**Powered gait trainer for public rehabilitation hospitals**

**Who and why**
- Physiotherapy wards treat patients who can't yet stand or walk. Today two or three therapists lift the patient and move the legs by hand.
- We want a wheeled standing frame that raises a seated patient and then moves both legs through a walking pattern on the spot. One therapist should be able to run a session.
- Hospitals buy by open tender. Bids are scored on price, safety and whether the hospital's own technicians can maintain it.

**Patients**
- Up to 120 kg, 145 to 190 cm tall.
- They come from a wheelchair; seat height 440 to 550 mm.
- Some slump without warning. They must not fall, seated, rising or walking.

**Performance**
- Seated to standing in 25 s or less.
- 15 strides a minute; each foot travels at least 400 mm fore and aft.
- Ten half-hour sessions a day, 250 days a year.
- If the mains fails, the patient is seated again within 40 s.

**Loads**
- Full body weight on one foot.
- 1,200 N forward on the lower leg's support, from a knee that stays bent.
- 400 N upward pull on a hand grip.

**Size and place of use**
- Passes a 900 mm clear doorway.
- No taller than 1,400 mm, so that patient and therapist see each other.
- 55 kg or less; one person moves it empty between rooms.
- Indoors, dry, on level hard floors.

**Supply and standards**
- 220 V mains, 500 W.
- Electrical safety to IEC 60601-1.

**Business**
- 200 a year.
- Factory cost no more than 8,000 euros.
- Motors and lifting drive replaceable with hand tools.

# The design

**Two jobs for one frame**

The machine first lifts 120 kg and then lets the same 120 kg stand on moving feet. Body weight is 1,180 N. Fifteen strides a minute for five hours a day and 250 days make 1.1 million cycles a year, so whatever carries the stride is a fatigue part. The lift sees few cycles but hard knocks. I size it for a patient who drops onto the seat with twice his weight.

**Raising the patient without a hoist**

An overhead hoist is the usual answer, but it must reach above a 190 cm patient, and the height limit is 1,400 mm. So I push from below. A seat on an arm swings up from behind, and the base stays open at the rear for the transfer. The pad's top is at 491 mm. The arm pivots 30 mm from the knees' axis, so the seat keeps its place under the patient. It turns 88° to stand him up, then rests at 84° behind the pelvis.

The linear actuator is rated at 6,000 N and 8 mm/s, and holds 10 kN; its 161 mm of stroke takes 20 s. Its worst place is near 50°, where its lever has shrunk to 102.4 mm. With the tallest patient's hips 495 mm along the arm, the load's lever is 402 mm: 1,180 × 402 / 102.4 = 4.6 kN.

The arm is S355 tube, 30 × 50 × 3. 1,180 N × 495 mm is 584 N m, and over 5,400 mm³ that is 108 MPa. I allow 136 in the bend, doubled in a drop, which leaves room below 355.

Two crossbars, 125 mm apart, carry this arm on a pair of struts. A drop puts 2,360 N × 882 mm = 2,080 N m on them. If the struts only pushed one bar and pulled the other, each would take 16.6 kN across its weak side, which is hopeless. So the struts stand on plates bolted rigidly to the bars, and most of the moment goes into torsion. If it all does, each of the four half bars takes 520 N m, or 86 MPa in a 25 × 40 × 4 section. But then half the moment, 1,040 N m, bends each strut at its root: about 290 MPa with the lower one's 3 mm wall, and 395 with the upper one's 2, above 355. The upper strut needs a thicker wall, and the feet and bolts of both are still to be calculated. In aluminium, under a seated tall patient the seat would sink about 41 mm by twist alone, against 13 in steel. The crossbars are steel despite the mass target.

The patient needs holding too. A pelvic belt and two leg straps are bolted under the seat and rise with it. All four ends meet in one buckle in front. They are there to hold the pelvis in a slump at any height, not the trunk.

**One motor for a hip and a knee**

Four servo joints would give any gait I like, but four geared servos with their controls would eat much of the 8,000 euros. I use one worm gearmotor per leg and a crank. A single crank pin works two rods: a short one rocks the thigh, and a long link works an ear on the shank's knee plate. The 33 mm throw gives 66 mm of stroke on a 95 mm lever, which swings the thigh 31° forward and 9.5° back. The foot lands 225 mm ahead of the hip and leaves 240 behind. The price is one fixed gait curve, even about the hip and not fully natural at the knee.

The motor gives 60 N m continuously and 120 at its peak, at 15 rpm. At the worst place of the turn, with the shank set to 455 mm, I estimate 83 N m, which is body weight times 70 mm of deck travel per radian. The longest shank asks about 100. That is above the continuous rating but lasts only part of a turn. The worm locks itself, so a dead motor holds the leg without a brake.

The gearbox should not carry the leg. The thigh turns on its own 30 mm axle of 42CrMo4. I estimate 480 N m on it; even if all of that reached the bored 30 mm seat it would be about 210 MPa. The crankshaft runs in a sealed needle bearing in the same 15 mm hip plate.

Each hip plate is bolted through its column by four M8 screws with sleeves in the tube. Welding it on would put over a million cycles a year into softened aluminium. Bolting also makes the hip drive a unit built on the bench.

**Fitting 145 to 190 cm**

Knee height is about 0.285 of stature: 413 to 542 mm. The shank adjusts from 410 to 545 in steps of 15, held by a plunger, with a clamp lever to take up the play. At its longest the lowest screw heads stay about 28 mm off the floor.

An adjustable thigh would mean resetting the long link with it, so the thigh has one length, 400 mm. Nothing ties the patient's thigh to it. The driven hip axis therefore misses the patient's: I estimate 45 mm for the shortest and 66 for the tallest.

The foot stands 108 mm inboard of the leg bar, so body weight brings 127 N m of roll. The calf cuff sits 125 mm inboard, and 1,200 N there brings 150 N m. A milled fork round the shank takes this between two jaws.

**Frame, wheels and making 200**

At 200 a year no die or mould pays back, and the cost aim rules them out. The frame is bent and sawn tube, plates are laser cut, and turning and milling are kept mostly for joints and drives. Base bow, columns and rear legs are 50 × 30 tube in 6063-T6, which bends and welds well; bends need a generous radius, 70 mm in the columns. Walls go down to 2 mm in the braces and 1.5 in the push handles.

On level floors 75 mm wheels are enough and keep the base low: fixed in front, braked castors behind. With the castors turned forward they touch the floor at y = 780, just behind the tallest patient's hips, which reach 777 as the arm starts to rise. On rear legs 170 mm shorter, his weight would tip with 1,180 × 167 mm = 197 N m, and a hard drop onto the seat could lift the front wheels. Tipping is to be tested.

Turned back, the castors touch at y = 840. In a drop each then takes up to 1,260 N, the machine's share included, and bends the side rail with 1,260 N × 550 mm = 693 N m where the rear column is welded on. The rail alone would see 146 MPa there, and welded 6061-T6 keeps only about 115. So the plates that splice leg and rail run on past the column, which brings it down to 103. Between rail and leg the plates see 94 MPa, and the leg, which has no weld there, 131 of its 170. Part of the 693 N m also goes up into the rear column, whose welded foot in 6063-T6 keeps only about 65 MPa, or 256 N m. The same drop passes the crossbars' 2,080 N m into the two front columns. How columns, braces and rails share all this is still to be worked out.

**Power and its loss**

The sloping console holds the supply, controller, screen and stop button, with a fuse in each mains lead and a two-pole switch. One cable loops to each hip box and two run down to the lift. A pendant hangs at the side on a coiled cord. A standby battery floats on the 24 V rail. When the mains fails, the legs straighten within one turn, 4 s, and the seat comes down in 20. That takes some 0.06 Ah of its 2.5.

**Putting it together**

Base and side frames come first, then crossbars, seat bracket, arm, lift and seat. The hip units follow, then thighs, links, shanks and covers. The wired console goes on last, before the side covers. The lift comes out on two pins. A gearmotor comes out with its hip unit, after the leg is off.

**Against the brief**

The chest support I call for is not in the model that follows. It, the lift's fit, the struts with their feet, the bending of the front and rear columns, and a priced parts list hold up the release.

- 120 kg: lift met by calculation, 4.6 of 6 kN before the seat's own weight. A drop onto the seat's middle with twice his weight puts 2,360 × 365 / 146 = 5.9 kN on it; at the tallest patient's hips it is 8.0, above the 6 kN that the lift can push, and near 50° 2,360 × 402 / 102.4 = 9.3. With the seat's own weight on top, I specify a lift that holds 10 kN and still runs at 8 mm/s. It may be heavier and dearer than a plain one for 6 kN; whether it fits the 324 mm between its pins is to be checked, and the drop is to be tested. Fatigue life at 1.1 million cycles a year is to be tested.
- 145 to 190 cm: not shown at the knee. Average proportions fit, but with only 3 mm to spare at each end, so thick soles, or unusually long or short shins, can pass it; the foot post needs a further step each way, if there is room. At the hip it is a compromise, as above, and stays open: if trials show that 45 to 66 mm is too much, thigh and link must become adjustable.
- Seat height: met, 491 mm, between 440 and 550.
- Slumping patient: missed. The harness, of 15 kN webbing and a 10 kN buckle, is to be tested. It holds only the pelvis, so the trunk can still topple: a chest support must be added. How it follows the rise, and holds the tallest patient without passing 1,400 mm, is to be worked out.
- Rising: met, 20 s of the 25 allowed.
- Strides: 15 a minute is the motor's rated speed; whether it holds that through peaks of 83 to 100 N m is to be tested. Foot travel met, 465 mm with the shank set to 455 and about 440 with the shortest shank, against 400.
- Mains failure: 24 s by calculation; to be tested.
- One foot and bent knee: I estimate 116 MPa in the cuff's fork; both to be proof loaded.
- Grip: at its very end, 400 N × 251 mm gives 130 MPa in the 25 × 2 steel tube; its welds and screws are to be tested.
- Doorway: met, 808 mm with the castors trailing, 882 with both swung outward; the door is 900.
- Height: met, 1,227 mm under a limit of 1,400, without the chest support.
- Mass: missed. I estimate 64 kg against 55, and the chest support and whatever the stronger lift and strut add come on top; the steel seat lift and two gearmotors are the main reasons. I see no cheap way to lose 9 kg or more, so I ask the buyer: is a heavier machine acceptable if one person can still wheel it?
- Mains: the supply takes 220 V; the 500 W is kept by a limit in the controller. Both hip motors at 10 A would take 480 W from the 24 V rail, which at 90% efficiency is 533 W from the mains. So the controller holds the two together to a mean of 16 A, or 427 W from the mains, which leaves 73 W for the electronics, the battery's charging and a poorer efficiency; that and the stride's pace are to be tested.
- IEC 60601-1: to be tested.
- Hand-tool service: met for motors and lift; I count on taking the leg off for a motor.
- One therapist per session: not shown; one person has to try the transfer, the strapping in and the settings.
- Cost: not costed. One motor per leg, catalogue drives and no tooling serve it, but a priced parts list must show the 8,000 euros before release.

design.py (build123d, millimetres) builds the pieces and their assembly, and ends with product, the parts list, where each made piece names the folder of its shop programs. Its other words: bodies: what moves as one, the first standing still; joins: how the copies of a body hold; joints: a tree, each at 0 in the pose drawn; stops: copies that meet at the end of a range; loops: pins that close a linkage; cables: drawn only; order: each copy with the way it comes from, and how far; show: about six seconds of the product at work; bends: pressed aside as the other moves; seat: steadied by a rider; in_place: wound, tied or threaded where it sits; carries: the load of its use; yearly: how many are made in a year; spec: the ratings, loads, sizes and flows of such a product; drives: what moves each axis; tools: tool points with their payload; tolerances: datums, sizes and fits that matter, by piece. Part 1 of 4:

FILE: design.py
"""Powered gait trainer: a wheeled standing frame with two crank-driven legs and a lifting seat."""

import math
from collections import namedtuple

from build123d import *


X, Y, Z = Vector(1, 0, 0), Vector(0, 1, 0), Vector(0, 0, 1)
SIDES = {"right": -1, "left": 1}  # the patient's, who faces -y
UP = (Align.CENTER, Align.CENTER, Align.MIN)
DOWN = (Align.CENTER, Align.CENTER, Align.MAX)
PITCH = {3: 0.5, 4: 0.7, 5: 0.8, 6: 1, 8: 1.25, 10: 1.5, 12: 1.75}  # ISO 261 coarse
CLEAR = {3: 3.4, 4: 4.5, 5: 5.5, 6: 6.6, 8: 9, 10: 10.5}  # ISO 273
PILOT = 2.7  # for ST3.5 tapping screws
Bush = namedtuple("Bush", "bore d length flange flange_t")  # ISO 3547, flanged
ARM_BUSH, KNEE_BUSH = Bush(12, 14, 10, 20, 1), Bush(12, 14, 17, 20, 1)
LINK_BUSH, HIP_BUSH = Bush(20, 23, 9.8, 30, 1.5), Bush(30, 34, 16, 42, 2)
RUNNING, PRESSED = 0.02, 0.03  # a shaft is so much under or over the size of its H7 hole
VENT = 4  # lets a welded tube breathe


def polar(length, degrees):
    return length * math.cos(math.radians(degrees)), length * math.sin(math.radians(degrees))


# ---- Base and side frames
TRACK = 360  # centre of each side frame
TUBE_W, TUBE_H, TUBE_WALL = 50, 30, 3
INNER, OUTER = TRACK - TUBE_W / 2, TRACK + TUBE_W / 2
BASE_TOP = 135
BASE_Z = BASE_TOP - TUBE_H / 2
BASE_UNDER = BASE_TOP - TUBE_H
BOW_Y = -330
BOW_R = 75  # the tightest for this section
TUBE_R = 70
RAIL_WALL, BOW_WALL, BRACE_WALL = 4, 2.5, 2
RAIL_FRONT, RAIL_REAR, LEG_REAR = -130, 345, 835
END_PLATE, END_PLATE_X = (70, 42, 6), INNER - 7  # both legs of the saddle stand on it
BOW_END = RAIL_FRONT - END_PLATE[2]
SADDLE_T, SADDLE_PLAY = 4, 0.2
SADDLE_W = TUBE_W + 2 * (SADDLE_PLAY + SADDLE_T)
FRONT_SADDLE, BOW_BOLTS = 40, (11, 29)  # length, and its bolts from the bow's end
FISHPLATE, FISHPLATE_LAP, LEG_BOLTS = (225, 50, 8), 120, (20, 85)  # it runs on past the rear column, where a drop bends the rail most
FISHPLATE_STEP = (-50, 9)  # ahead of this it stays below the column's weld and the side cover
FISHPLATE_OUT = TUBE_W / 2 + SADDLE_PLAY + FISHPLATE[2]
WHEEL_D, WHEEL_W, WHEEL_Y, TYRE_W, HUB_D = 75, 40, -255, 32, 56
FORK_T, FORK_L, FORK_LAP = 4, 65, 20
CASTOR_Y, CASTOR_TURN, CASTOR_TRAIL = 810, 70, 30  # turned forward, the castors still stand behind the tallest patient's hips
BOSS_D, BOSS_L, BOSS_THREAD, STEM = 22, TUBE_H, 18, 16  # the boss is welded into both walls of the leg and dressed flush
COLUMN_DEPTH, COLUMN_TOP = 290, 1085
COLUMN_Y = (TUBE_H / 2, COLUMN_DEPTH - TUBE_H / 2)
BRACE_KNEE, BRACE_SLOPE = 385, 35
PUSH_D, PUSH_WALL, PUSH_R, PUSH_OUT, PUSH_Z = 25, 1.5, 55, 75, (820, 990)
SIDE_T, COVER_T = 0.8, 1.2  # side covers and hip covers
CRUSH_D, CRUSH_WALL, CRUSH_HOLE = 12, 1.5, 12.2  # sleeves that keep bolted tubes from crushing
HIP_CRUSH_D, HIP_CRUSH_WALL, HIP_CRUSH_HOLE = 14, 2.5, 14.2  # thicker, for the preload of the hip bolts
COVER_SCREWS = [(y, z) for y in COLUMN_Y for z in (160, 440, 700, 960)]
HOOP_PATH = [(0, COLUMN_Y[0], BASE_TOP), (0, COLUMN_Y[0], COLUMN_TOP - TUBE_H / 2),
             (0, COLUMN_Y[1], COLUMN_TOP - TUBE_H / 2), (0, COLUMN_Y[1], BASE_TOP)]
BOW_PATH = [(-TRACK, BOW_END, 0), (-TRACK, BOW_Y, 0), (TRACK, BOW_Y, 0), (TRACK, BOW_END, 0)]
BRACE_Y, BRACE_SPARE = RAIL_FRONT + TUBE_H / 2, 10
BRACE_PATH = [(0, BRACE_Y, BASE_TOP), (0, BRACE_Y, BRACE_KNEE),
              (0, BRACE_SPARE, BRACE_KNEE + (BRACE_SPARE - BRACE_Y) * math.tan(math.radians(BRACE_SLOPE)))]
PUSH_PATH = [(0, 0, PUSH_Z[0]), (0, PUSH_OUT, PUSH_Z[0]), (0, PUSH_OUT, PUSH_Z[1]), (0, 0, PUSH_Z[1])]

# ---- Crossbars and seat lift
CROSS_W, CROSS_H, CROSS_WALL, CROSS_R = 25, 40, 4, 45
CROSS_X, CROSS_FRONT, CROSS_Z = 370, -130, (572, 697)
CROSS_BACK = CROSS_FRONT + CROSS_W
CROSS_PLATE_T, CROSS_PLATE_X, CROSS_PLATE_Z = 10, (340, OUTER), (522, 748)
CROSS_BOLT_X, CROSS_BOLTS, SPARE_HOLES = 354, (535, 660, 735), (495, 795, 855)
CROSS_PATH = [(-CROSS_X, -CROSS_PLATE_T, 0), (-CROSS_X, CROSS_FRONT + CROSS_W / 2, 0),
              (CROSS_X, CROSS_FRONT + CROSS_W / 2, 0), (CROSS_X, -CROSS_PLATE_T, 0)]
STRUT_BOLTS = [(x, z) for x in (-30, 30) for z in (-10, 10)]
STRUT_FOOT = (90, 44, 8)  # bolted rigidly, so that both crossbars take the seat's moment in torsion as well as bending
STRUT_ROOT = CROSS_BACK + STRUT_FOOT[2]
STRUT = 35
LOWER_STRUT, UPPER_STRUT = (258, -4, 3), (330, 15, 2)  # length, fall in degrees and wall
CHEEK_T, SEAT_PIVOT = 5, (270, 600)  # 30 from the knees' axis, so that the seat keeps its place under the patient
# The tallest patient, dropping onto the seat with twice his weight, bends the arm with 1170 N m.
ARM, ARM_H, ARM_WALL, ARM_R, ARM_DROP, ARM_L, ARM_HEAD = 30, 50, 3, 125, 180, 450, 22
ARM_BACK = 10  # the tube's middle lies behind the pivot, and clears the push rod
ARM_PATH = [(0, ARM_BACK, ARM_HEAD), (0, ARM_BACK, -ARM_DROP), (0, ARM_L, -ARM_DROP)]
BARREL_D, BARREL_L = 20, 32.2
SEAT_TURN, SEAT_WALKING = 88, 84  # it stands the patient up, then stays as a rest behind the pelvis, clear of the swinging thighs
LIFT_PIN, ARM_PIN = (-65, 505), (-15, -145)  # the second from the seat pivot
ARM_BEND = (ARM_BACK + ARM_R, ARM_R - ARM_DROP)  # its centre, at which the arm's ears point
LIFT_EAR_W, LIFT_EAR_H, LIFT_PIN_D, EAR_PLAY = 32, 78, 10, 0.3
SEAT_OUT, SEAT_PITCH, SEAT_STEPS = 365, 15, range(-3, 4)  # hip joints lie 355 to 495 along the arm, sitting or standing
SEAT_SLIDE = SEAT_STEPS[-1] * SEAT_PITCH + 1
ARM_SLOT = (SEAT_OUT - SEAT_SLIDE + 0.5, SEAT_OUT + SEAT_SLIDE - 0.5)
SLEEVE, SLEEVE_H, SLEEVE_WALL, SLEEVE_Y = 35, 55, 2, (-60, 120)  # its ends, from the seat's middle
SLEEVE_MITRE = 45  # its top reaches on under the harness's screws
SEAT_PLUNGER_Y, SEAT_BOSS_L, KNOB_STUD = -30, 20, 60  # the plunger's pin carries a patient who hangs in the harness; the knob takes up the play
SEAT_PLATE, SEAT_PLATE_Y, SEAT_SCREWS, SEAT_WAIST = (110, 250, 3), 28, (84, 170), (50, 136)
SEAT_PLATE_SLOT = (90, 20)  # the plate is welded to the sleeve round this too
SEAT_W, SEAT_L, SEAT_CORNER, SEAT_EDGE = 180, 320, 30, 10
BOARD_T, FOAM_T, CLOTH_T = 15, 25, 1

# ---- Console, in its own frame: origin under the rim's rear ends, z square to the top
CONSOLE_AT, CONSOLE_SLOPE = (0, -3, 1026), 22
CONSOLE = Location(CONSOLE_AT, (-CONSOLE_SLOPE, 0, 0))
RIM_W, RIM_H, RIM_WALL, RIM_R, CONSOLE_L = 25, 50, 2, 55, 252
RIM_X = OUTER - RIM_W / 2
RIM_FRONT = RIM_W / 2 - CONSOLE_L
RIM_PATH = [(-RIM_X, 0, RIM_H / 2), (-RIM_X, RIM_FRONT, RIM_H / 2), (RIM_X, RIM_FRONT, RIM_H / 2), (RIM_X, 0, RIM_H / 2)]
PANEL_T, PANEL_INSET, BACK_Y, BACK_FLANGE = 1.5, 3, -52, 25
TOP_Z = RIM_H + PANEL_T
BRACKET_FOOT, CONSOLE_BOLTS = 912, (932, 992)
BRACKET_WALL = 3  # the console also ties the columns together
FLOOR_SCREWS = [(x, RIM_FRONT) for x in (-310, 0, 310)] + [(x, BACK_Y - 15) for x in (-335, 0, 335)]
HANDLE_D, HANDLE_WALL, HANDLE_R = 25, 2, 38
HANDLE_X, HANDLE_Y, HANDLE_RISE, HANDLE_RUN, HANDLE_GRIP = 367, -70, 52, 178, 177
HANDLE_FOOT, HANDLE_SCREWS, NUT_BAR = (36, 86, 10), (-21, -46), (18, 45, 8)
NUT_BAR_Y = sum(HANDLE_SCREWS) / 2
SCREEN_AT, SCREEN_GLASS, SCREEN_STUDS = (0, -150), (165, 100), (182, 100)  # 7 inch
STOP_AT, INLET_AT, PENDANT_SOCKET = (-315, -170), (-171, -140), (178, -125)
FLOOR_EARTH = (-140, -190)
SUPPLY_AT, RELAY_AT, UNIT_SCREWS = (-245, -144), (250, -144), 115
BATTERY_AT, BATTERY, BATTERY_FOOT, BATTERY_STUDS = (316, -152), (56, 86, 42), (112, 3), 100
PCB_AT, PCB_SIZE, PCB_T, PCB_Z = (0, -148), (216, 116), 1.6, 8
PCB_HOLES = [(x, y) for x in (-100, 100) for y in (-50, 50)] + [(0, 0)]
PCB_PLUGS = {"supply": (-100, -24), "right motor": (-66, 49), "left motor": (0, 49), "lift motor": (66, 49),
             "relay contact": (100, -24), "relay coil": (100, 2), "stop": (-100, 2), "right sensors": (-100, 26),
             "left sensors": (100, 26), "lift sensor": (56, -16), "pendant": (36, -51), "screen": (-40, -51),
             "battery": (82, -38), "battery signals": (66, -51)}
BACK_Z = 27  # height of all that sits in the console's back
HIP_SOCKET_X, LIFT_SOCKET_X, SENSE_SOCKET_X, SWITCH_X, EARTH_X = 268, 304, 338, -148, -95
FUSE_X, SWITCH_TABS = (SWITCH_X - 27, SWITCH_X + 27), (10, 6)  # a fuse and a pole of the switch in each lead, to IEC 60601-1
BACK_SOCKETS, SOCKET_D, SENSE_SOCKET_D = (-HIP_SOCKET_X, HIP_SOCKET_X, LIFT_SOCKET_X), 16, 12
FAN_X, FAN, FAN_SCREWS = -225, (40, 40, 10), [(-16, -16), (16, 16)]  # blows on the power supply
AIR_SLOT, AIR_PITCH, AIR_OUTLETS = (28, 3), 6, (-30, 180)
PENDANT, PENDANT_AT = (20, 50, 110), (OUTER + 12.5, -32, 1040)
HOLSTER_T, HOLSTER_H, HOLSTER_LIP, HOLSTER_TABS = 2, 44, 20, (30, 6)  # the end tabs' height and reach

# ---- Hip drive: (y, z) in the side view, x outward from the middle
# The foot lands 225 ahead of the hip and leaves 240 behind it. With 1180 N on one deck, at the worst place of the turn,
# the link takes 5.1 kN (it buckles at 11), the rod 6.8 kN, the crank pin 8.7 kN and 90 N m, the hip axle 480 N m.
LEG_X = 255
HIP, THIGH_L = (275, 1030), 400  # the hip's axis lies in its box
KNEE = (HIP[0], HIP[1] - THIGH_L)
CRANK, THROW, CRANK_ANGLE = (160, 995), 33, 15
CRANK_T, CRANK_HUB, CRANK_TIP, NOSE_AT, NOSE_R = 20, 22, 17, 51, 6  # the home sensor sees the nose when the leg stands straight
SHAFT_D, SHAFT_COLLAR, SHAFT_FILLET, SHAFT_THREAD = 25, 38, 1.5, 24
KEY, KEY_H, KEY_L, KEYWAY = 8, 7, 56, (4, 3.3)  # DIN 6885, and its depth in shaft and hub
CRANK_PIN = (CRANK[0] + polar(THROW, CRANK_ANGLE)[0], CRANK[1] + polar(THROW, CRANK_ANGLE)[1])
HOME = (CRANK[0] + polar(NOSE_AT + 1, CRANK_ANGLE)[0], CRANK[1] + polar(NOSE_AT + 1, CRANK_ANGLE)[1])
SENSOR_D, SENSOR_L, SENSOR_GAP = 8, 35, 1.2
LUG, LUG_T = (-35, -88), 10  # from the hip
EAR = (-70, 25)  # from the knee
THIGH_PIN, EAR_PIN = (HIP[0] + LUG[0], HIP[1] + LUG[1]), (KNEE[0] + EAR[0], KNEE[1] + EAR[1])
ROD_T, ROD_EYE, ROD_W = 8, 17, 18
JOURNAL, END_FLOAT = 10, 0.1  # the length of pin that each eye has
PIN_HEAD, PIN_SHANK, PIN_THREAD = (24, 4), (12, 20), 17  # hexagon and shank of the eye pins; the crank pin's tapped end
CRANK_X = LEG_X - LUG_T / 2  # inner face of crank and lug
LEG_IN, LEG_OUT = LEG_X - TUBE_W / 2, LEG_X + TUBE_W / 2
ROD_X = CRANK_X - END_FLOAT - LINK_BUSH.flange_t - ROD_T / 2
LINK_X = LEG_IN + END_FLOAT + LINK_BUSH.flange_t + ROD_T / 2
PLATE_X, PLATE_T = 286, 15
PLATE_MIDDLE, PLATE_OUT = PLATE_X + PLATE_T / 2, PLATE_X + PLATE_T
POCKET_DEPTH, POCKET_R = 13, 8
POCKETS = [((47, 951), (120, 1036)), ((47, 927), (88, 946)), ((66, 1045), (118, 1064)), ((128, 1044), (216, 1063)),
           ((152, 927), (258, 946)), ((202, 951), (258, 984)), ((292, 927), (319, 990))]  # opposite corners
STANDOFF_D, STANDOFF_BORE, STANDOFF_L = 20, 8.5, INNER - PLATE_OUT
STANDOFF_Z, IN_BEND = (933, 980), polar(TUBE_R, 58)
BEND_Z = COLUMN_TOP - TUBE_H / 2 - TUBE_R
STANDOFFS = [(COLUMN_Y[1], z) for z in STANDOFF_Z] + [(y + k * (TUBE_R - IN_BEND[0]), BEND_Z + IN_BEND[1]) for y, k in zip(COLUMN_Y, (1, -1))]
GEARBOX_W, GEARBOX_PCD, GEARBOX_PILOT, WORM_OFFSET = 66, 75, 1.5, 40  # the pilot's length
GEARBOX_Y, GEARBOX_Z, HOLLOW_D = (-62, 42), (-45, 42), 38  # from the output bore
MOTOR_D, MOTOR_Z = 80, (808, 845, 940)
BEARING, BEARING_SEAT = (30, 47, 18), 46.96  # NA4906-2RS in a P7 seat, which also centres the gearbox
BEARING_X = PLATE_OUT - GEARBOX_PILOT - BEARING[2]
HEAD_R, HEAD_NECK, HEAD_BLEND, SPIGOT_R, SPIGOT_PLAY = 26, ROD_EYE - LUG[1], 12, 2, 0.2
# Two reamed dowels through each spigot take the thigh's pull, 6.1 kN at the most, and its roll: 40 MPa of shear, 100 on the tube's walls.
SPIGOT_L, SPIGOT_DOWEL, SPIGOT_DOWELS = 70, 10, (22, 56)  # their places count from the tube's end
SPIGOT_SCREWS = [(x, sum(SPIGOT_DOWELS) / 2) for x in (-12, 12)]
HEAD_POCKET, HEAD_POCKET_DEPTH = ((-9, -97), (9, -30)), 18  # opposite corners, in both sides of the neck
AXLE_PILOT, AXLE_FLANGE, AXLE_FLANGE_T, AXLE_PCD, AXLE_WASHER_T = 38, 66, 7, 54, 4
AXLE_THREAD, AXLE_BORE, AXLE_FLOAT = 19, (18, 44), 0.3
MOTOR_NOTCH = 52
BOX_X, BOX_Y, BOX_Z, BOX_R = (200, 334), (33, 335), (917, 1072), 15
BOX_SCREWS_Y, BOX_SCREW_Z = (123, 226), 950
GLAND, GLAND_D, GLAND_THREAD, HIP_LEAD_D = (321, 960), 20, 6, 11  # split, and its hole lets the motor's plug through
FLOOR_EDGE, FLOOR_TONGUE, FLOOR_CUT, LINK_SLOT_W, LINK_SLOT_Y = LEG_IN - 1, 176, (287, 77), 11, 80  # the box's floor
BRUSH_Y, BRUSH_DROP, BRISTLES = (FLOOR_TONGUE + 1, 332), 3.5, (60, 1.5)  # shuts what the thigh sweeps
PLATE_LOW = BOX_Z[0] + 4

# ---- Harness, from the middle of the seat board's underside
# A pelvic belt and two leg straps are bolted under the seat and rise with it. The patient sits on the leg straps, which come up
# between the thighs; all four ends meet in one buckle in front. The seat's steps put the belt 1030 to 1120 above the floor for walking.
# It lies stowed on the pad: the belt's slack hangs beside the seat, and lets out to 1500 round patient and seat.
BELT_Y, BELT_SLACK, LEG_STRAP_W, LEG_STRAP_FOLD, LEG_STRAP_TAIL = 125, 240, 38, -150, 120
ANCHOR_X, BELT_CLAMP, BELT_SCREW_PITCH = 38, (30, 50, 5), 26
BELT_SCREWS = [(s * ANCHOR_X, BELT_Y + k * BELT_SCREW_PITCH / 2) for s in (-1, 1) for k in (-1, 1)]
T_NUT = (7.5, 9, 19, 1.2)  # barrel and flange, across and high
ADJUSTER_OUT, ADJUSTER_BAR = 52, 8  # the bars that the straps turn round, from the buckle's middle

# ---- Leg
EYE_W, EYE_TOP = 47.6, 35
THIGH_TUBE_L = THIGH_L - HEAD_NECK - EYE_TOP
STOP_PIN, STOP_GROOVE, STOP_R, STOP_SWEEP = (6, 16), (6.6, 5.5), 15.5, 62  # keeps the knee from overstretching
STOP_START = 90 - STOP_SWEEP / 2
STOP_PIN_AT = polar(STOP_R, STOP_START)
KNEE_PLATE_T, KNEE_BOLTS, KNEE_PLATE_END = 10, (-27, -67), -81
KNEE_BOLT_D, KNEE_BOLT_L = KNEE_BUSH.bore, TUBE_W + 2 * KNEE_PLATE_T  # fitted in reamed holes; the shoulder keeps the nut from crushing the tube
SHANK_WALL, SHANK_TOP, SHANK_END = 4, -16, -407  # from the knee
SLOT, NECK = 6.6, 6.4  # for DIN 603 M6
GUIDE_PIN, GUIDE_Z, GUIDE_SLOT = (6, 20), (-16, 16), 6.2  # two pins in the shank's slot keep the cuff level
SLOT_PLAY = (GUIDE_SLOT - 6) / 2
NECK_STOP = NECK / 2 - math.sqrt(SLOT**2 - NECK**2) / 2  # the square neck stops this short of a slot's end
CUFF_Z, CUFF_RISE, CUFF_X, CUFF_SHIFT = 440, (-10, 100), 130, (-10, 10)  # at its innermost the widest cuff passes the seat's pins by 9
CUFF_SLOT = (CUFF_SHIFT[0] - NECK_STOP, CUFF_SHIFT[1] + NECK_STOP)
NECK_SEAT = (3, 4.5)  # half the length and the depth of the groove that holds a square neck
CUFF_R, CUFF_FLAT, CUFF_H, PAD_T = 70, 30, 140, 10
SHELL_T, SHELL_H, SHELL_ANGLE, SHELL_WING, SHELL_SLOT = 2, 100, 26, 20, (12, 3)
# A bent stance knee puts 1200 N on the cuff. The bracket's fork passes their 150 N m to the shank as a couple between its two jaws.
CUFF_BAR_H, CUFF_BAR_END = 45, 66
CUFF_BAR_T, CUFF_ROOT_T, CUFF_BAR_R, CUFF_SEAT = 10, 16, 10, 25  # under the knob and at the root; the knob's flat ends so far from the cuff's middle
JAW_T, JAW_PLAY, JAW_END, CUFF_NECK = 10, 0.1, 24, -34  # the rear jaw; the inner face of the bracket's neck
WEB_T, WEB_H, WEB_PLAY, WEB_RELIEF = 4, 17, 0.3, (30, 39)  # so low that it passes under the inner knee plate
CUFF_RIVETS, CUFF_STRAP_WRAP = (-38, 38), 75  # each strap is sewn on over so many degrees
CUFF_BAR_Y = -CUFF_R - SHELL_T - CUFF_BAR_T / 2
STRAP_W, STRAP_T = 50, 2
POST_W, POST_H, POST_EDGE, CLAMP_Z = 41, 21, 1, 248
# Four screws clamp the post's heel with 40 MPa; the patient on the ball of one foot takes 23 of them off its corner.
POST_L, POST_THREAD, POST_HEEL, POST_HEEL_H, POST_BLEND = 238, 20, 24, 20, 9
POST_SCREWS = [(x, y) for x in (-11, 11) for y in (0, POST_HEEL)]
POST_PITCH, POST_STEPS = 15, range(-3, 7)  # knee to sole 410 to 545: it puts the knees of patients of 145 to 190 cm on their axis
POST_SLIDE = (POST_STEPS[0] * POST_PITCH - 1, POST_STEPS[-1] * POST_PITCH + 1)
PLUNGER_X, PLUNGER_Z, PLUNGER_D, PLUNGER_THREAD, PLUNGER_BOSS = 11, 278, 6, 22, (20, 19)  # its stroke is its pin's diameter
POST_Y = HIP[0] + TUBE_H / 2 - SHANK_WALL - POST_H / 2  # clamped against the shank's rear wall
FOOT_X, FOOT_Z, FOOT_W, FOOT_H, TOE, HEEL = 147, 140, 124, 35, -155, 115
FOOT_BRACKET_T, FOOT_RIM_T, DECK_T, HEEL_H = 12, 2, 3, 30
FOOT_SCREWS = [(x, y) for x in (-37, 37) for y in (-68, 68)]
RIM_EARS, FOOT_STRAP_W, STRAP_RIVETS = [(-20, 47), (80, 70)], 30, (-8, 8)  # middle and height of the rim's ears
INSTEP, INSTEP_RISE, INSTEP_LEAN, INSTEP_R, INSTEP_LAP = (-20, 22), 94, 35, 39, 45  # 64 clear over the forefoot; hook and loop let it out to 90
HEEL_STRAP, HEEL_RUN, HEEL_LEAN = (70, 52), 56, -63


# ---- Features that several pieces share
def at(point, way=Z, across=None):
    """The place whose z axis points that way."""
    return Plane(Vector(point), x_dir=across, z_dir=way).location


def drill(d, points, way, depth):
    with Locations(*[at(p, way) for p in points]):
        Cylinder(d / 2, depth, align=UP, mode=Mode.SUBTRACT)


def tap(d, points, way, depth):
    """A blind thread, drilled three pitches deeper."""
    core, end = round(d - PITCH[d] + 0.01, 1), depth + 3 * PITCH[d]
    drill(d, points, way, depth)
    drill(core, points, way, end)
    with Locations(*[at(Vector(p) + way * end, way) for p in points]):
        Cone(core / 2, 0, 0.2 * core, align=UP, mode=Mode.SUBTRACT)


def slot(width, start, end, way, depth):
    start, end = Vector(start), Vector(end)
    with BuildSketch(Plane((start + end) / 2, x_dir=end - start, z_dir=way)) as opening:
        SlotCenterToCenter((end - start).length, width)
    extrude(opening.sketch, depth, mode=Mode.SUBTRACT)


def ring_of(pcd, count, start=0):
    return [polar(pcd / 2, start + k * 360 / count) for k in range(count)]


def grid_of(centre, size):
    return [(centre[0] + i * size[0] / 2, centre[1] + j * size[1] / 2) for i in (-1, 1) for j in (-1, 1)]


def box_section(w, h, wall):
    corner = math.ceil(wall + 1)
    with BuildSketch() as section:
        RectangleRounded(w, h, corner)
        RectangleRounded(w - 2 * wall, h - 2 * wall, corner - wall, mode=Mode.SUBTRACT)
    return section.sketch


def round_section(d, wall):
    with BuildSketch() as section:
        Circle(d / 2)
        Circle(d / 2 - wall, mode=Mode.SUBTRACT)
    return section.sketch


def bent(section, corners, radius):
    """Sweeps a section through the corners; its width lies in the plane of the first bend."""
    a, b, c = (Vector(p) for p in corners[:3])
    heading = (b - a).normalized()
    with BuildLine() as path:
        FilletPolyline(*corners, radius=radius)
    sweep(Plane(a, x_dir=(c - b) - heading * (c - b).dot(heading), z_dir=heading) * section, path.line)


def rounded_edges(corners, shift=0):
    """Lines and arcs through corners (x, y, radius), moved sideways by shift; the first and last are plain ends."""
    points = [Vector(x, y) for x, y, *_ in corners]
    ways = [(b - a).normalized() for a, b in zip(points, points[1:])]
    here, edges = points[0] + Z.cross(ways[0]) * shift, []
    for point, corner, a, b in zip(points[1:], corners[1:], ways, ways[1:]):
        turn = math.atan2(a.cross(b).Z, a.dot(b))
        reach = corner[2] * math.tan(abs(turn) / 2)
        start, end = point - a * reach + Z.cross(a) * shift, point + b * reach + Z.cross(b) * shift
        if (start - here).length > 1e-6:
            edges.append(Edge.make_line(here, start))
        if reach:
            edges.append(Edge.make_tangent_arc(start, a, end))
        here = end
    last = points[-1] + Z.cross(ways[-1]) * shift
    return edges + ([Edge.make_line(here, last)] if (last - here).length > 1e-6 else [])


def outline(*corners):
    """A face through corners (x, y, radius)."""
    middle = ((corners[0][0] + corners[-1][0]) / 2, (corners[0][1] + corners[-1][1]) / 2)
    return Face(Wire(rounded_edges([middle, *corners, middle]))).clean()


def strip(t, *corners):
    """The section of a bent sheet, from the corners (x, y, radius) of its middle line."""
    one, other = rounded_edges(corners, t / 2), rounded_edges(corners, -t / 2)
    ends = [Edge.make_line(one[0] @ 0, other[0] @ 0), Edge.make_line(one[-1] @ 1, other[-1] @ 1)]
    return Face(Wire(one + other + ends)).clean()


def flat(face, t, plane=Plane.YZ, mode=Mode.ADD):
    """Extrudes a face evenly to both sides of a plane."""
    extrude(plane * face, t / 2, both=True, mode=mode)


def turned(*profile):
    """Revolves corners (radius, z) about z."""
    with BuildSketch(Plane.XZ) as half:
        Polygon(*profile, align=None)
    revolve(half.sketch, Axis.Z)


def turned_round(*profile):
    """Revolves corners (radius, z, fillet) about z."""
    revolve(Plane.XZ * outline(*[(*corner, 0)[:3] for corner in profile]), Axis.Z)


def circles(part, d):
    return part.edges().filter_by(GeomType.CIRCLE).filter_by(lambda e: abs(e.radius - d / 2) < 1e-3)


def edges_of_length(part, length, axis=None):
    edges = part.edges().filter_by(GeomType.LINE).filter_by(lambda e: abs(e.length - length) < 1e-3)
    return edges.filter_by(axis) if axis else edges


# ---- Base
def make_base_bow():
    with BuildPart() as bow:
        bent(box_section(TUBE_W, TUBE_H, BOW_WALL), BOW_PATH, BOW_R)
        for s in SIDES.values():
            drill(CLEAR[6], [(s * OUTER, BOW_END - y, 0) for y in BOW_BOLTS], -s * X, TUBE_W)
    return bow.part


def make_wheel_cheek():
    """Laps the side of the bow where it is still straight; origin on the axle."""
    front, under = BOW_Y + BOW_R - WHEEL_Y, BASE_UNDER - WHEEL_D / 2
    with BuildPart() as cheek:
        flat(outline((-22, -18, 14), (16, -18, 16), (front + FORK_L, under, 10), (front + FORK_L, under + FORK_LAP, 3), (front, under + FORK_LAP, 3), (front, under - 4, 6)), FORK_T)
        drill(CLEAR[10], [(-FORK_T / 2, 0, 0)], X, FORK_T)
    return cheek.part


def make_side_rail():
    with BuildPart() as rail:
        extrude(Plane.XZ.offset(-RAIL_REAR) * box_section(TUBE_W, TUBE_H, RAIL_WALL), RAIL_REAR - RAIL_FRONT)
    return rail.part


def make_rail_end_plate():
    w, h, t = END_PLATE
    with BuildPart() as plate:
        flat(outline((0, 0, 2), (w, 0, 2), (w, h, 2), (0, h, 2)), t, Plane.XZ)
    return plate.part


def make_front_saddle():
    """A channel that lies over the bow's end; origin on the tube's axis."""
    x, top, r = (SADDLE_W - SADDLE_T) / 2, (TUBE_H + SADDLE_T) / 2, 1.5 * SADDLE_T
    with BuildPart() as channel:
        section = strip(SADDLE_T, (-x, -TUBE_H / 2), (-x, top, r), (x, top, r), (x, -TUBE_H / 2))
        flat(section, FRONT_SADDLE, Plane.XZ.offset(-FRONT_SADDLE / 2))
        fillet(edges_of_length(channel, SADDLE_T, Axis.X), 3)
        drill(CLEAR[6], [(-SADDLE_W / 2, y, 0) for y in BOW_BOLTS], X, SADDLE_W)
    return channel.part


def make_fishplate():
    """Splices the rear leg to the side rail; origin level with the rail's end."""
    length, h, t = FISHPLATE
    front, rear = -FISHPLATE_LAP, length - FISHPLATE_LAP
    step, low = FISHPLATE_STEP
    with BuildPart() as plate:
        flat(outline((front, -h / 2, 6), (rear, -h / 2, 12), (rear, h / 2, 12), (step, h / 2, 6), (step, low, 6), (front, low, 6)), t)
        drill(CLEAR[8], [(-t / 2, y, 0) for y in LEG_BOLTS], X, t)
    return plate.part


def make_rear_leg():
    with BuildPart() as leg:
        extrude(Plane.XZ * box_section(TUBE_W, TUBE_H, TUBE_WALL), RAIL_REAR - LEG_REAR)
        drill(CLEAR[8], [(-TUBE_W / 2, y, 0) for y in LEG_BOLTS], X, TUBE_W)
        drill(BOSS_D + 0.2, [(0, CASTOR_Y - RAIL_REAR, -TUBE_H / 2)], Z, TUBE_H)
    return leg.part


def make_castor_boss():
    with BuildPart() as boss:
        Cylinder(BOSS_D / 2, BOSS_L, align=UP)
        chamfer(boss.edges().filter_by(GeomType.CIRCLE), 0.5)
        tap(10, [(0, 0, 0)], Z, BOSS_THREAD)  # M10 for the castor's stem
    return boss.part


# ---- Side frames
def column_hoop(s):
    with BuildPart() as hoop:
        bent(box_section(TUBE_H, TUBE_W, TUBE_WALL), HOOP_PATH, TUBE_R)
        bolts = [(s * (x - TRACK), 0, z) for x, heights in ((CROSS_BOLT_X, CROSS_BOLTS), (RIM_X, CONSOLE_BOLTS)) for z in heights]
        drill(CLEAR[8], bolts + [(s * (CROSS_BOLT_X - TRACK), 0, z) for z in SPARE_HOLES], Y, TUBE_H)
        drill(CRUSH_HOLE, bolts, Y, TUBE_WALL)
        hip_bolts = [(-s * TUBE_W / 2, y, z) for y, z in STANDOFFS]
        drill(CLEAR[8], hip_bolts, s * X, TUBE_W)
        drill(HIP_CRUSH_HOLE, hip_bolts, s * X, TUBE_WALL)
        drill(PILOT, [(s * TUBE_W / 2, y, z) for y, z in COVER_SCREWS], -s * X, TUBE_WALL)
    return hoop.part


def make_right_column():
    return column_hoop(SIDES["right"])


def make_left_column():
    return column_hoop(SIDES["left"])


def make_brace():
    with BuildPart() as brace:
        bent(box_section(TUBE_H, TUBE_W, BRACE_WALL), BRACE_PATH, TUBE_R)
        split(bisect_by=Plane.XZ)
        drill(VENT, [(0, BRACE_Y + TUBE_H / 2, BASE_TOP + 30)], -Y, BRACE_WALL)
    return brace.part


def make_push_handle():
    with BuildPart() as handle:
        bent(round_section(PUSH_D, PUSH_WALL), PUSH_PATH, PUSH_R)
        drill(VENT, [(0, 12, PUSH_Z[0] - PUSH_D / 2)], Z, PUSH_D / 2)
    return handle.part


def make_side_cover():
    low, corner = BASE_TOP + 4, TUBE_R + TUBE_H / 2
    with BuildPart() as cover:
        flat(outline((0, low, 3), (COLUMN_DEPTH, low, 3), (COLUMN_DEPTH, COLUMN_TOP, corner), (0, COLUMN_TOP, corner)), SIDE_T)
        drill(4, [(-SIDE_T / 2, y, z) for y, z in COVER_SCREWS], X, SIDE_T)
        drill(WASHERS[8][1] + 2, [(-SIDE_T / 2, y, z) for y, z in STANDOFFS], X, SIDE_T)
    return cover.part


COLUMN_CRUSH, HIP_CRUSH = TUBE_H - TUBE_WALL, TUBE_W - TUBE_WALL
CONSOLE_CRUSH = COLUMN_CRUSH + RIM_H - BRACKET_WALL


def crush_sleeve(length, d=CRUSH_D, wall=CRUSH_WALL):
    with BuildPart() as sleeve:
        extrude(round_section(d, wall), length)
    return sleeve.part


def make_column_sleeve():
    return crush_sleeve(COLUMN_CRUSH)


def make_console_sleeve():
    return crush_sleeve(CONSOLE_CRUSH)


def make_hip_sleeve():
    return crush_sleeve(HIP_CRUSH, HIP_CRUSH_D, HIP_CRUSH_WALL)


# ---- Crossbars and seat lift
def make_crossbar():
    with BuildPart() as bar:
        bent(box_section(CROSS_W, CROSS_H, CROSS_WALL), CROSS_PATH, CROSS_R)
        drill(CLEAR[8], [(x, CROSS_FRONT, z) for x, z in STRUT_BOLTS], Y, CROSS_W)
    return bar.part


def make_crossbar_plate():
    (x0, x1), (z0, z1) = [x - CROSS_BOLT_X for x in CROSS_PLATE_X], CROSS_PLATE_Z
    with BuildPart() as plate:
        flat(outline((x0, z0, 5), (x1, z0, 5), (x1, z1, 5), (x0, z1, 5)), CROSS_PLATE_T, Plane.XZ)
        drill(CLEAR[8], [(0, -CROSS_PLATE_T / 2, z) for z in CROSS_BOLTS], Y, CROSS_PLATE_T)
    return plate.part


def make_strut_foot():
    w, h, t = STRUT_FOOT
    with BuildPart() as foot:
        with BuildSketch(Plane.XZ):
            RectangleRounded(w, h, 6)
            with Locations(*STRUT_BOLTS):
                Circle(CLEAR[8] / 2, mode=Mode.SUBTRACT)
        extrude(amount=-t)
    return foot.part


def strut(length, fall, wall):
    """Along y, with its root mitred to stand on the foot."""
    with BuildPart() as tube:
        extrude(Plane.XZ.offset(-length) * box_section(STRUT, STRUT, wall), length + STRUT)
        split(bisect_by=Plane((0, 0, 0), z_dir=(0, *polar(1, fall))))
    return tube.part


def make_lower_strut():
    return strut(*LOWER_STRUT)


def make_upper_strut():
    return strut(*UPPER_STRUT)


def make_pivot_cheek():
    """Ties both struts together; origin on the seat's pivot."""
    with BuildPart() as cheek:
        flat(outline((-155, -24, 5), (-20, -18, 10), (18, -18, 17), (18, 18, 17), (-40, 20, 10), (-155, 50, 5)), CHEEK_T)
        flat(outline((-140, -8, 5), (-60, -5, 6), (-60, 10, 6), (-140, 30, 5)), CHEEK_T, mode=Mode.SUBTRACT)  # welded round this window too
        drill(ARM_BUSH.bore + EAR_PLAY, [(-CHEEK_T / 2, 0, 0)], X, CHEEK_T)
    return cheek.part


def make_lift_ear():
    r = LIFT_EAR_W / 2
    with BuildPart() as ear:
        flat(outline((-r, -r, r), (r, -r, r), (r, 2 * r, 20), (3 * r, 3.5 * r, 6), (3 * r, LIFT_EAR_H, 4), (-r, LIFT_EAR_H, 4)), CHEEK_T)
        drill(LIFT_PIN_D + EAR_PLAY, [(-CHEEK_T / 2, 0, 0)], X, CHEEK_T)
    return ear.part


def make_seat_arm():
    with BuildPart() as arm:
        bent(box_section(ARM_H, ARM, ARM_WALL), ARM_PATH, ARM_R)
        drill(BARREL_D + 0.2, [(-ARM / 2, 0, 0)], X, ARM)
        slot(CLEAR[8], *((0, y, -ARM_DROP - ARM_H / 2) for y in ARM_SLOT), Z, ARM_WALL)
        drill(PLUNGER_D + 0.5, [(ARM / 2, SEAT_OUT + SEAT_PLUNGER_Y + k * SEAT_PITCH, -ARM_DROP) for k in SEAT_STEPS], -X, ARM_WALL)
    return arm.part


def make_arm_barrel():
    with BuildPart() as barrel:
        Cylinder(BARREL_D / 2, BARREL_L)
        Hole(ARM_BUSH.d / 2)
        chamfer(barrel.edges().filter_by(GeomType.CIRCLE), 0.3)
    return barrel.part


def make_arm_ear():
    """Origin on the actuator's pin; along y it reaches the middle of the arm's side."""
    with BuildPart() as ear:
        flat(outline((-15, -13, 14), (54, -23, 5), (54, 23, 5), (-15, 13, 14)), CHEEK_T)
        drill(LIFT_PIN_D + EAR_PLAY, [(-CHEEK_T / 2, 0, 0)], X, CHEEK_T)
    return ear.part


def make_seat_sleeve():
    front, rear = SLEEVE_Y
    with BuildPart() as sleeve:
        extrude(Plane.XZ.offset(-front) * box_section(SLEEVE, SLEEVE_H, SLEEVE_WALL), front - rear - SLEEVE_H)
        split(bisect_by=Plane((0, rear, 0), z_dir=(0, *polar(1, -SLEEVE_MITRE))), keep=Keep.BOTTOM)
        drill(CLEAR[8], [(0, 0, -SLEEVE_H / 2)], Z, SLEEVE_WALL)
        drill(CLEAR[10], [(SLEEVE / 2, SEAT_PLUNGER_Y, (SLEEVE_H - ARM_H) / 2 - SLEEVE_WALL)], -X, SLEEVE_WALL)
    return sleeve.part


def make_seat_boss():
    return plunger_boss(SEAT_BOSS_L)


def make_seat_plate():
    w, length, t = SEAT_PLATE
    waist, waist_l = SEAT_WAIST
    with BuildPart() as plate:
        with BuildSketch():
            with Locations((0, SEAT_PLATE_Y)):
                RectangleRounded(w, length, 12)
            with Locations((-w / 2, 0), (w / 2, 0)):
                RectangleRounded(w - waist, waist_l, 20, mode=Mode.SUBTRACT)
            SlotOverall(*SEAT_PLATE_SLOT, rotation=90, mode=Mode.SUBTRACT)
            with Locations(*grid_of((0, 0), SEAT_SCREWS)):
                Circle(CLEAR[4] / 2, mode=Mode.SUBTRACT)
            with Locations(*BELT_SCREWS):
                Circle(CLEAR[6] / 2, mode=Mode.SUBTRACT)
        extrude(amount=t)
    return plate.part


def seat_block(grown, height, edge=0):
    with BuildPart() as block:
        with BuildSketch():
            RectangleRounded(SEAT_W + 2 * (grown - CLOTH_T), SEAT_L + 2 * (grown - CLOTH_T), SEAT_CORNER + grown)
        extrude(amount=height + grown)
        if edge:
            fillet(block.edges().group_by(Axis.Z)[-1], edge + grown)
    return block.part


def make_seat_board():
    with BuildPart() as board:
        add(seat_block(0, BOARD_T))
        drill(3, grid_of((0, 0), SEAT_SCREWS), Z, BOARD_T)
        drill(T_NUT[0], BELT_SCREWS, Z, BOARD_T)
    return board.part


def make_seat_foam():
    return seat_block(0, FOAM_T, SEAT_EDGE)


def make_seat_cover():
    with BuildPart() as cover:  # without a hem under the board
        add(seat_block(CLOTH_T, BOARD_T + FOAM_T, SEAT_EDGE))
        add(seat_block(0, BOARD_T + FOAM_T, SEAT_EDGE), mode=Mode.SUBTRACT)
    return cover.part


# ---- Console
HANDLE_HOLES = [(s * RIM_X, y) for s in SIDES.values() for y in HANDLE_SCREWS]
NUT_BAR_HOLES = [(s * RIM_X, NUT_BAR_Y) for s in SIDES.values()]
UNIT_HOLES = [(x, y + k * UNIT_SCREWS / 2) for x, y in (SUPPLY_AT, RELAY_AT) for k in (-1, 1)]
BATTERY_HOLES = [(BATTERY_AT[0], BATTERY_AT[1] + k * BATTERY_STUDS / 2) for k in (-1, 1)]
PCB_POSTS = [(PCB_AT[0] + x, PCB_AT[1] + y) for x, y in PCB_HOLES]
BRACKET_L = CONSOLE_AT[2] + (CONSOLE_AT[1] + RIM_H / 2) * math.tan(math.radians(CONSOLE_SLOPE)) - BRACKET_FOOT


def make_console_rim():
    with BuildPart() as rim:
        bent(box_section(RIM_W, RIM_H, RIM_WALL), RIM_PATH, RIM_R)
        drill(PILOT, FLOOR_SCREWS[:3], Z, RIM_WALL)
        drill(CLEAR[8], [(x, y, RIM_H) for x, y in HANDLE_HOLES], -Z, RIM_WALL)
        drill(CLEAR[4], [(x, y, RIM_H) for x, y in NUT_BAR_HOLES], -Z, RIM_WALL)
    return rim.part


def make_console_bracket():
    with BuildPart() as bracket:
        extrude(box_section(RIM_W, RIM_H, BRACKET_WALL), BRACKET_L + RIM_H)
        split(bisect_by=Plane((0, 0, BRACKET_L), z_dir=(0, *polar(1, 90 - CONSOLE_SLOPE))), keep=Keep.BOTTOM)
        drill(CLEAR[8], [(0, -RIM_H / 2, z - BRACKET_FOOT) for z in CONSOLE_BOLTS], Y, RIM_H)
        drill(CRUSH_HOLE, [(0, RIM_H / 2, z - BRACKET_FOOT) for z in CONSOLE_BOLTS], -Y, BRACKET_WALL)
    return bracket.part


def make_console_top():
    x, front, corner = OUTER - PANEL_INSET, PANEL_INSET - CONSOLE_L, RIM_R + RIM_W / 2 - PANEL_INSET
    ear, back, end = OUTER - HANDLE_FOOT[0], BACK_Y + PANEL_INSET, -PANEL_INSET
    with BuildPart() as top:
        extrude(outline((-x, front, corner), (x, front, corner), (x, end, 3), (ear, end, 3), (ear, back, 25),
                        (-ear, back, 25), (-ear, end, 3), (-x, end, 3)), PANEL_T, dir=Z)
        with BuildSketch():
            with Locations(SCREEN_AT):
                RectangleRounded(SCREEN_GLASS[0] + 1, SCREEN_GLASS[1] + 1, 2)
        extrude(amount=PANEL_T, mode=Mode.SUBTRACT)
        drill(3, grid_of(SCREEN_AT, SCREEN_STUDS), Z, PANEL_T)
        drill(22.4, [STOP_AT], Z, PANEL_T)  # IEC 60947-5-1, 22 mm
        drill(CLEAR[8], HANDLE_HOLES, Z, PANEL_T)
        drill(CLEAR[4], NUT_BAR_HOLES, Z, PANEL_T)
    return top.part


def make_console_back():
    y = BACK_Y - PANEL_T / 2
    face = Plane((0, BACK_Y, BACK_Z), x_dir=X, z_dir=-Y)
    with BuildPart() as back:
        flat(strip(PANEL_T, (y, RIM_H), (y, PANEL_T / 2, 3), (BACK_Y - BACK_FLANGE, PANEL_T / 2)), 2 * (OUTER - RIM_W))
        with BuildSketch(face):
            for d, places in ((SOCKET_D + 0.2, BACK_SOCKETS), (SENSE_SOCKET_D + 0.2, [SENSE_SOCKET_X]), (12.2, FUSE_X), (4, [EARTH_X])):
                with Locations(*[(x, 0) for x in places]):
                    Circle(d / 2)
            with Locations((SWITCH_X, 0)):
                Rectangle(19.2, 12.9)
            for places, count in (([FAN_X], 5), (AIR_OUTLETS, 14)):
                with Locations(*[(x, 0) for x in places]):
                    with GridLocations(AIR_PITCH, 0, count, 1):
                        SlotOverall(*AIR_SLOT, rotation=90)
            with Locations(*[(FAN_X + x, z) for x, z in FAN_SCREWS]):
                Circle(CLEAR[3] / 2)
        extrude(amount=PANEL_T, mode=Mode.SUBTRACT)
        drill(PILOT, FLOOR_SCREWS[3:], Z, PANEL_T)
    return back.part


def make_console_floor():
    x, front, corner = OUTER - PANEL_INSET, PANEL_INSET - CONSOLE_L, RIM_R + RIM_W / 2 - PANEL_INSET
    with BuildPart() as floor:
        extrude(outline((-x, front, corner), (x, front, corner), (x, BACK_Y, 3), (-x, BACK_Y, 3)), PANEL_T, dir=-Z)
        for d, places in ((4, FLOOR_SCREWS + BATTERY_HOLES + [FLOOR_EARTH]), (CLEAR[4], UNIT_HOLES), (4.2, PCB_POSTS), (20.2, [INLET_AT]), (SOCKET_D + 0.2, [PENDANT_SOCKET])):
            drill(d, places, -Z, PANEL_T)
    return floor.part


def make_pendant_holster():
    """A pocket with a tab at each end; origin under the pendant's middle."""
    t, r, (tab_h, reach) = HOLSTER_T, 1.5 * HOLSTER_T, HOLSTER_TABS
    x, y = ((size + 1 + t) / 2 for size in PENDANT[:2])
    with BuildPart() as holster:
        flat(strip(t, (-x, HOLSTER_H), (-x, -t / 2, r), (x, -t / 2, r), (x, HOLSTER_LIP)), 2 * (y - r), Plane.XZ)
        flat(strip(t, (reach, -y), (-x, -y, r), (-x, y, r), (reach, y)), tab_h, Plane.XY.offset(HOLSTER_H - tab_h / 2))
        fillet(edges_of_length(holster, t, Axis.Y).group_by(Axis.X)[-1] + edges_of_length(holster, t, Axis.X).group_by(Axis.X)[-1], 4)
        drill(9, [(0, 0, 0)], -Z, t)
        slot(5, (0, 0, 0), (0, PENDANT[1], 0), -Z, t)  # lets the cord out
    return holster.part


def handle_path(s):
    return [(0, 0, 0), (0, 0, HANDLE_RISE), (0, -HANDLE_RUN, HANDLE_RISE), (-s * HANDLE_GRIP, -HANDLE_RUN, HANDLE_RISE)]


def handle(s):
    with BuildPart() as tube:
        bent(round_section(HANDLE_D, HANDLE_WALL), handle_path(s), HANDLE_R)
    return tube.part


def make_right_handle():
    return handle(SIDES["right"])


def make_left_handle():
    return handle(SIDES["left"])


def make_handle_foot():
    """Origin under the handle's tube."""
    w, length, t = HANDLE_FOOT
    with BuildPart() as foot:
        flat(outline((-w / 2, -20, 12), (w / 2, -20, 12), (w / 2, length - 20, 5), (-w / 2, length - 20, 5)), t, Plane.XY)
        drill(HANDLE_D + 0.4, [(0, 0, -t / 2)], Z, t)
        drill(CLEAR[8], [(RIM_X - HANDLE_X, y - HANDLE_Y, -t / 2) for y in (*HANDLE_SCREWS, NUT_BAR_Y)], Z, t)
    return foot.part

def make_nut_bar():
    """Lies in the rim, under a handle's foot; a screw of its own keeps it up."""
    w, length, t = NUT_BAR
    with BuildPart() as bar:
        with BuildSketch():
            RectangleRounded(w, length, 3)
        extrude(amount=t)
        drill(8, [(0, y - NUT_BAR_Y) for y in HANDLE_SCREWS], Z, t)  # M8
        drill(4, [(0, 0)], Z, t)  # M4
    return bar.part


def make_controller_board():
    with BuildPart() as board:
        with BuildSketch():
            Rectangle(*PCB_SIZE)
            with Locations(*PCB_HOLES):
                Circle(3.2 / 2, mode=Mode.SUBTRACT)
        extrude(amount=PCB_T)
    return board.part


# ---- Hip drive
GEARBOX_SCREWS = [(CRANK[0] + y, CRANK[1] + z) for y, z in ring_of(GEARBOX_PCD, 4, 45)]
AXLE_HOLES = ring_of(AXLE_PCD, 6, 30)
AXLE_SCREWS = [(HIP[0] + y, HIP[1] + z) for y, z in AXLE_HOLES]
AXLE_SEAT = [PLATE_OUT - LEG_X + k * (TUBE_W + 2 * HIP_BUSH.flange_t + AXLE_FLOAT) / 2 for k in (-1, 1)]  # from the flange
SHAFT_SEAT = (BEARING_X - CRANK_X, BEARING_X - CRANK_X + BEARING[2] - 0.5)  # from the crank's inner face
HOLLOW_L = GEARBOX_W + 2 * GEARBOX_PILOT
SHAFT_L = SHAFT_SEAT[1] + HOLLOW_L
KEY_AT = SHAFT_L - KEY_L / 2
CRANK_PIN_L = CRANK_T + 2 * JOURNAL


def pocket_shape(low, high):
    return Plane.YZ * outline((*low, POCKET_R), (high[0], low[1], POCKET_R), (*high, POCKET_R), (low[0], high[1], POCKET_R))


def make_hip_plate():
    front, rear, low, top = BOX_Y[0] + 9, BOX_Y[1] - COVER_T, PLATE_LOW, BOX_Z[1] - COVER_T
    nose, chin = BOX_Y[0] + 2, top - 35  # the cover's gland passes under it
    motor, room, neck = CRANK[0] - WORM_OFFSET, MOTOR_NOTCH / 2, MOTOR_Z[2] + 5
    with BuildPart() as plate:
        flat(outline((front, low, 14), (motor - room, low, 4), (motor - room, neck, 8), (motor + room, neck, 8), (motor + room, low, 4),
                     (rear, low, 8), (rear, top, BOX_R + 1), (nose, top, BOX_R), (nose, chin, 20), (front, chin - 15, 20)), PLATE_T)
        for corners in POCKETS:
            extrude(Pos(X=PLATE_T / 2) * pocket_shape(*corners), POCKET_DEPTH, dir=-X, mode=Mode.SUBTRACT)
        for d, places in ((BEARING_SEAT, [CRANK]), (AXLE_PILOT, [HIP]), (SENSOR_D + 0.2, [HOME]), (8, STANDOFFS),
                          (CLEAR[6], GEARBOX_SCREWS), (6, AXLE_SCREWS)):
            drill(d, [(-PLATE_T / 2, y, z) for y, z in places], X, PLATE_T)
        chamfer(circles(plate, BEARING_SEAT) + circles(plate, AXLE_PILOT), 0.5)
        tap(4, [(0, y, top) for y in BOX_SCREWS_Y], -Z, 10)
        tap(4, [(0, rear, BOX_SCREW_Z)], -Y, 10)
    return plate.part


def make_hip_standoff():
    with BuildPart() as standoff:
        Cylinder(STANDOFF_D / 2, STANDOFF_L, align=UP)
        chamfer(standoff.edges().filter_by(GeomType.CIRCLE), 0.5)
        Hole(STANDOFF_BORE / 2)
    return standoff.part


def make_hip_axle():
    """Origin on the flange's face, z toward the leg."""
    seat, pilot, flange = (HIP_BUSH.bore - RUNNING) / 2, (AXLE_PILOT - RUNNING) / 2, AXLE_FLANGE / 2
    (start, end), (bore, deep) = AXLE_SEAT, AXLE_BORE
    with BuildPart() as axle:
        turned_round((0, -AXLE_FLANGE_T), (flange, -AXLE_FLANGE_T), (flange, -0.5), (flange - 0.5, 0), (pilot, 0), (pilot, start - 0.5),
                     (pilot - 0.5, start), (seat, start, SHAFT_FILLET), (seat, end - 1), (seat - 1, end), (0, end))
        drill(bore, [(0, 0, -AXLE_FLANGE_T)], Z, deep)
        tap(8, [(0, 0, end)], -Z, AXLE_THREAD)
        drill(CLEAR[6], AXLE_HOLES, -Z, AXLE_FLANGE_T)
    return axle.part


def make_axle_washer():
    with BuildPart() as washer:
        extrude(round_section(HIP_BUSH.flange, (HIP_BUSH.flange - CLEAR[8]) / 2), AXLE_WASHER_T)
    return washer.part


def make_crank():
    """The web; origin on the shaft, the pin along y. Shaft and pin are pressed in and welded."""
    discs = [(0, CRANK_HUB), (THROW, CRANK_TIP), (NOSE_AT, NOSE_R)]
    with BuildPart() as crank:
        with BuildSketch(Plane.YZ):
            for y, r in discs:
                with Locations((y, 0)):
                    Circle(r)
            for (near, wide), (far, narrow) in zip(discs, discs[1:]):
                lean = math.degrees(math.acos((wide - narrow) / (far - near)))
                (a, b), (c, d) = polar(wide, lean), polar(narrow, lean)
                Polygon((near + a, -b), (far + c, -d), (far + c, d), (near + a, b), align=None)
        extrude(amount=CRANK_T / 2, both=True)
        drill(SHAFT_D, [(-CRANK_T / 2, 0, 0)], X, CRANK_T)
        drill(LINK_BUSH.bore, [(-CRANK_T / 2, THROW, 0)], X, CRANK_T)
    return crank.part


def make_crankshaft():
    """Origin on the crank's inner face, z outward; the keyway lies on the +x side and is open at the end."""
    stub, collar, seat, r = (SHAFT_D + PRESSED) / 2, SHAFT_COLLAR / 2, BEARING[0] / 2, (SHAFT_D - RUNNING) / 2
    start, end = SHAFT_SEAT
    with BuildPart() as shaft:
        turned_round((0, 0), (stub - 1, 0), (stub, 1), (stub, CRANK_T), (collar, CRANK_T), (collar, start), (seat, start), (seat, end - 0.5),
                     (seat - 0.5, end), (r, end, SHAFT_FILLET), (r, SHAFT_L - 1), (r - 1, SHAFT_L), (0, SHAFT_L))
        floor = SHAFT_D / 2 - KEYWAY[0]
        slot(KEY, (floor, 0, SHAFT_L - KEY_L + KEY / 2), (floor, 0, SHAFT_L), X, KEY_H)
        tap(10, [(0, 0, SHAFT_L)], -Z, SHAFT_THREAD)
    return shaft.part


def make_crank_pin():
    """Origin on the crank's outer face, z inward."""
    stub, r = (LINK_BUSH.bore + PRESSED) / 2, (LINK_BUSH.bore - RUNNING) / 2
    with BuildPart() as pin:
        turned((0, 0), (stub - 1, 0), (stub, 1), (stub, CRANK_T), (r, CRANK_T), (r, CRANK_PIN_L - 0.5), (r - 0.5, CRANK_PIN_L), (0, CRANK_PIN_L))
        tap(8, [(0, 0, CRANK_PIN_L)], -Z, PIN_THREAD)
    return pin.part


def make_eye_pin():
    """Origin on the shoulder, which a nut draws against lug or knee plate; the shank fits a reamed hole."""
    (flats, high), (d, length) = PIN_HEAD, PIN_SHANK
    r, shank = (LINK_BUSH.bore - RUNNING) / 2, (d - RUNNING) / 2
    with BuildPart() as pin:
        turned((0, -length), (shank - 1, -length), (shank, 1 - length), (shank, 0), (r - 0.3, 0), (r, 0.3), (r, JOURNAL), (0, JOURNAL))
        hexagon(flats, JOURNAL, JOURNAL + high)
    return pin.part


def rod(length):
    with BuildPart() as link:
        with BuildSketch(Plane.YZ) as plan:
            Rectangle(length, ROD_W, align=(Align.MIN, Align.CENTER))
            with Locations((0, 0), (length, 0)):
                Circle(ROD_EYE)
            fillet([v for v in plan.vertices() if abs(abs(v.Y) - ROD_W / 2) < 1e-3], 12)
        extrude(amount=ROD_T / 2, both=True)
        drill(LINK_BUSH.d, [(-ROD_T / 2, y, 0) for y in (0, length)], X, ROD_T)
    return link.part


def make_thigh_rod():
    return rod(math.dist(CRANK_PIN, THIGH_PIN))


def make_knee_link():
    return rod(math.dist(CRANK_PIN, EAR_PIN))


def hip_cover(s):
    """Origin on the middle of the band's width; its floor leaves room for motor, link and thigh."""
    half, middle = COVER_T / 2, sum(BOX_X) / 2
    front, rear, low, top = BOX_Y[0] + half, BOX_Y[1] - half, BOX_Z[0] + half, BOX_Z[1] - half
    screws, cut, link, edge, side = (s * (x - middle) for x in (PLATE_MIDDLE, FLOOR_CUT[0], LINK_X, FLOOR_EDGE, BOX_X[1] + 10))
    r, end = BOX_R - half, BRUSH_Y[1]
    with BuildPart() as band:
        flat(strip(COVER_T, (end, low), (front, low, r), (front, top, r), (rear, top, r), (rear, BOX_Z[0])), BOX_X[1] - BOX_X[0])
        flat(outline((side, FLOOR_CUT[1], 0), (cut, FLOOR_CUT[1], 5), (cut, FLOOR_TONGUE, 5), (edge, FLOOR_TONGUE, 0), (edge, end, 0), (side, end, 0)),
             COVER_T, Plane.XY.offset(low), Mode.SUBTRACT)
        slot(LINK_SLOT_W, (link, LINK_SLOT_Y, BOX_Z[0]), (link, FLOOR_TONGUE + LINK_SLOT_W, BOX_Z[0]), Z, COVER_T)
        drill(GLAND_D + 0.2, [(s * (GLAND[0] - middle), BOX_Y[0], GLAND[1])], Y, COVER_T)
        drill(CLEAR[4], [(screws, y, BOX_Z[1]) for y in BOX_SCREWS_Y], -Z, COVER_T)
        drill(CLEAR[4], [(screws, BOX_Y[1], BOX_SCREW_Z)], -Y, COVER_T)
    return band.part


def make_right_hip_cover():
    return hip_cover(SIDES["right"])


def make_left_hip_cover():
    return hip_cover(SIDES["left"])


def make_hip_cover_face():
    (front, rear), (low, top) = BOX_Y, BOX_Z
    with BuildPart() as face:
        flat(outline((front, low, BOX_R), (rear, low, 2), (rear, top, BOX_R), (front, top, BOX_R)), COVER_T)
    return face.part


# ---- Harness; origin level with the seat board's underside
PAD_TOP, FOLD_R = BOARD_T + FOAM_T + CLOTH_T, 1.5 * STRAP_T
BUCKLE_Z, BUCKLE_T = PAD_TOP + 2 * STRAP_T + 0.5, 2 * STRAP_T
UNDER_BAR, OVER_BAR = BUCKLE_Z - STRAP_T / 2, BUCKLE_Z + BUCKLE_T + STRAP_T / 2


def make_belt_strap():
    """The left half of the belt."""
    under, side, bar, r = -SEAT_PLATE[2] - STRAP_T / 2, (SEAT_W + STRAP_T) / 2, ADJUSTER_OUT - FOLD_R, FOLD_R
    with BuildPart() as strap:
        flat(strip(STRAP_T, (ANCHOR_X - LEG_STRAP_W / 2, under), (side - 4 * r, under, r), (side - 4 * r, -BELT_SLACK, 2 * r), (side, -BELT_SLACK, 2 * r),
                   (side, UNDER_BAR, SEAT_EDGE), (bar, UNDER_BAR, r), (bar, OVER_BAR, r), (side + r, OVER_BAR, SEAT_EDGE + r), (side + r, -10)), STRAP_W, Plane.XZ)
        drill(CLEAR[6], [(ANCHOR_X, k * BELT_SCREW_PITCH / 2, -SEAT_PLATE[2]) for k in (-1, 1)], -Z, STRAP_T)
    return strap.part
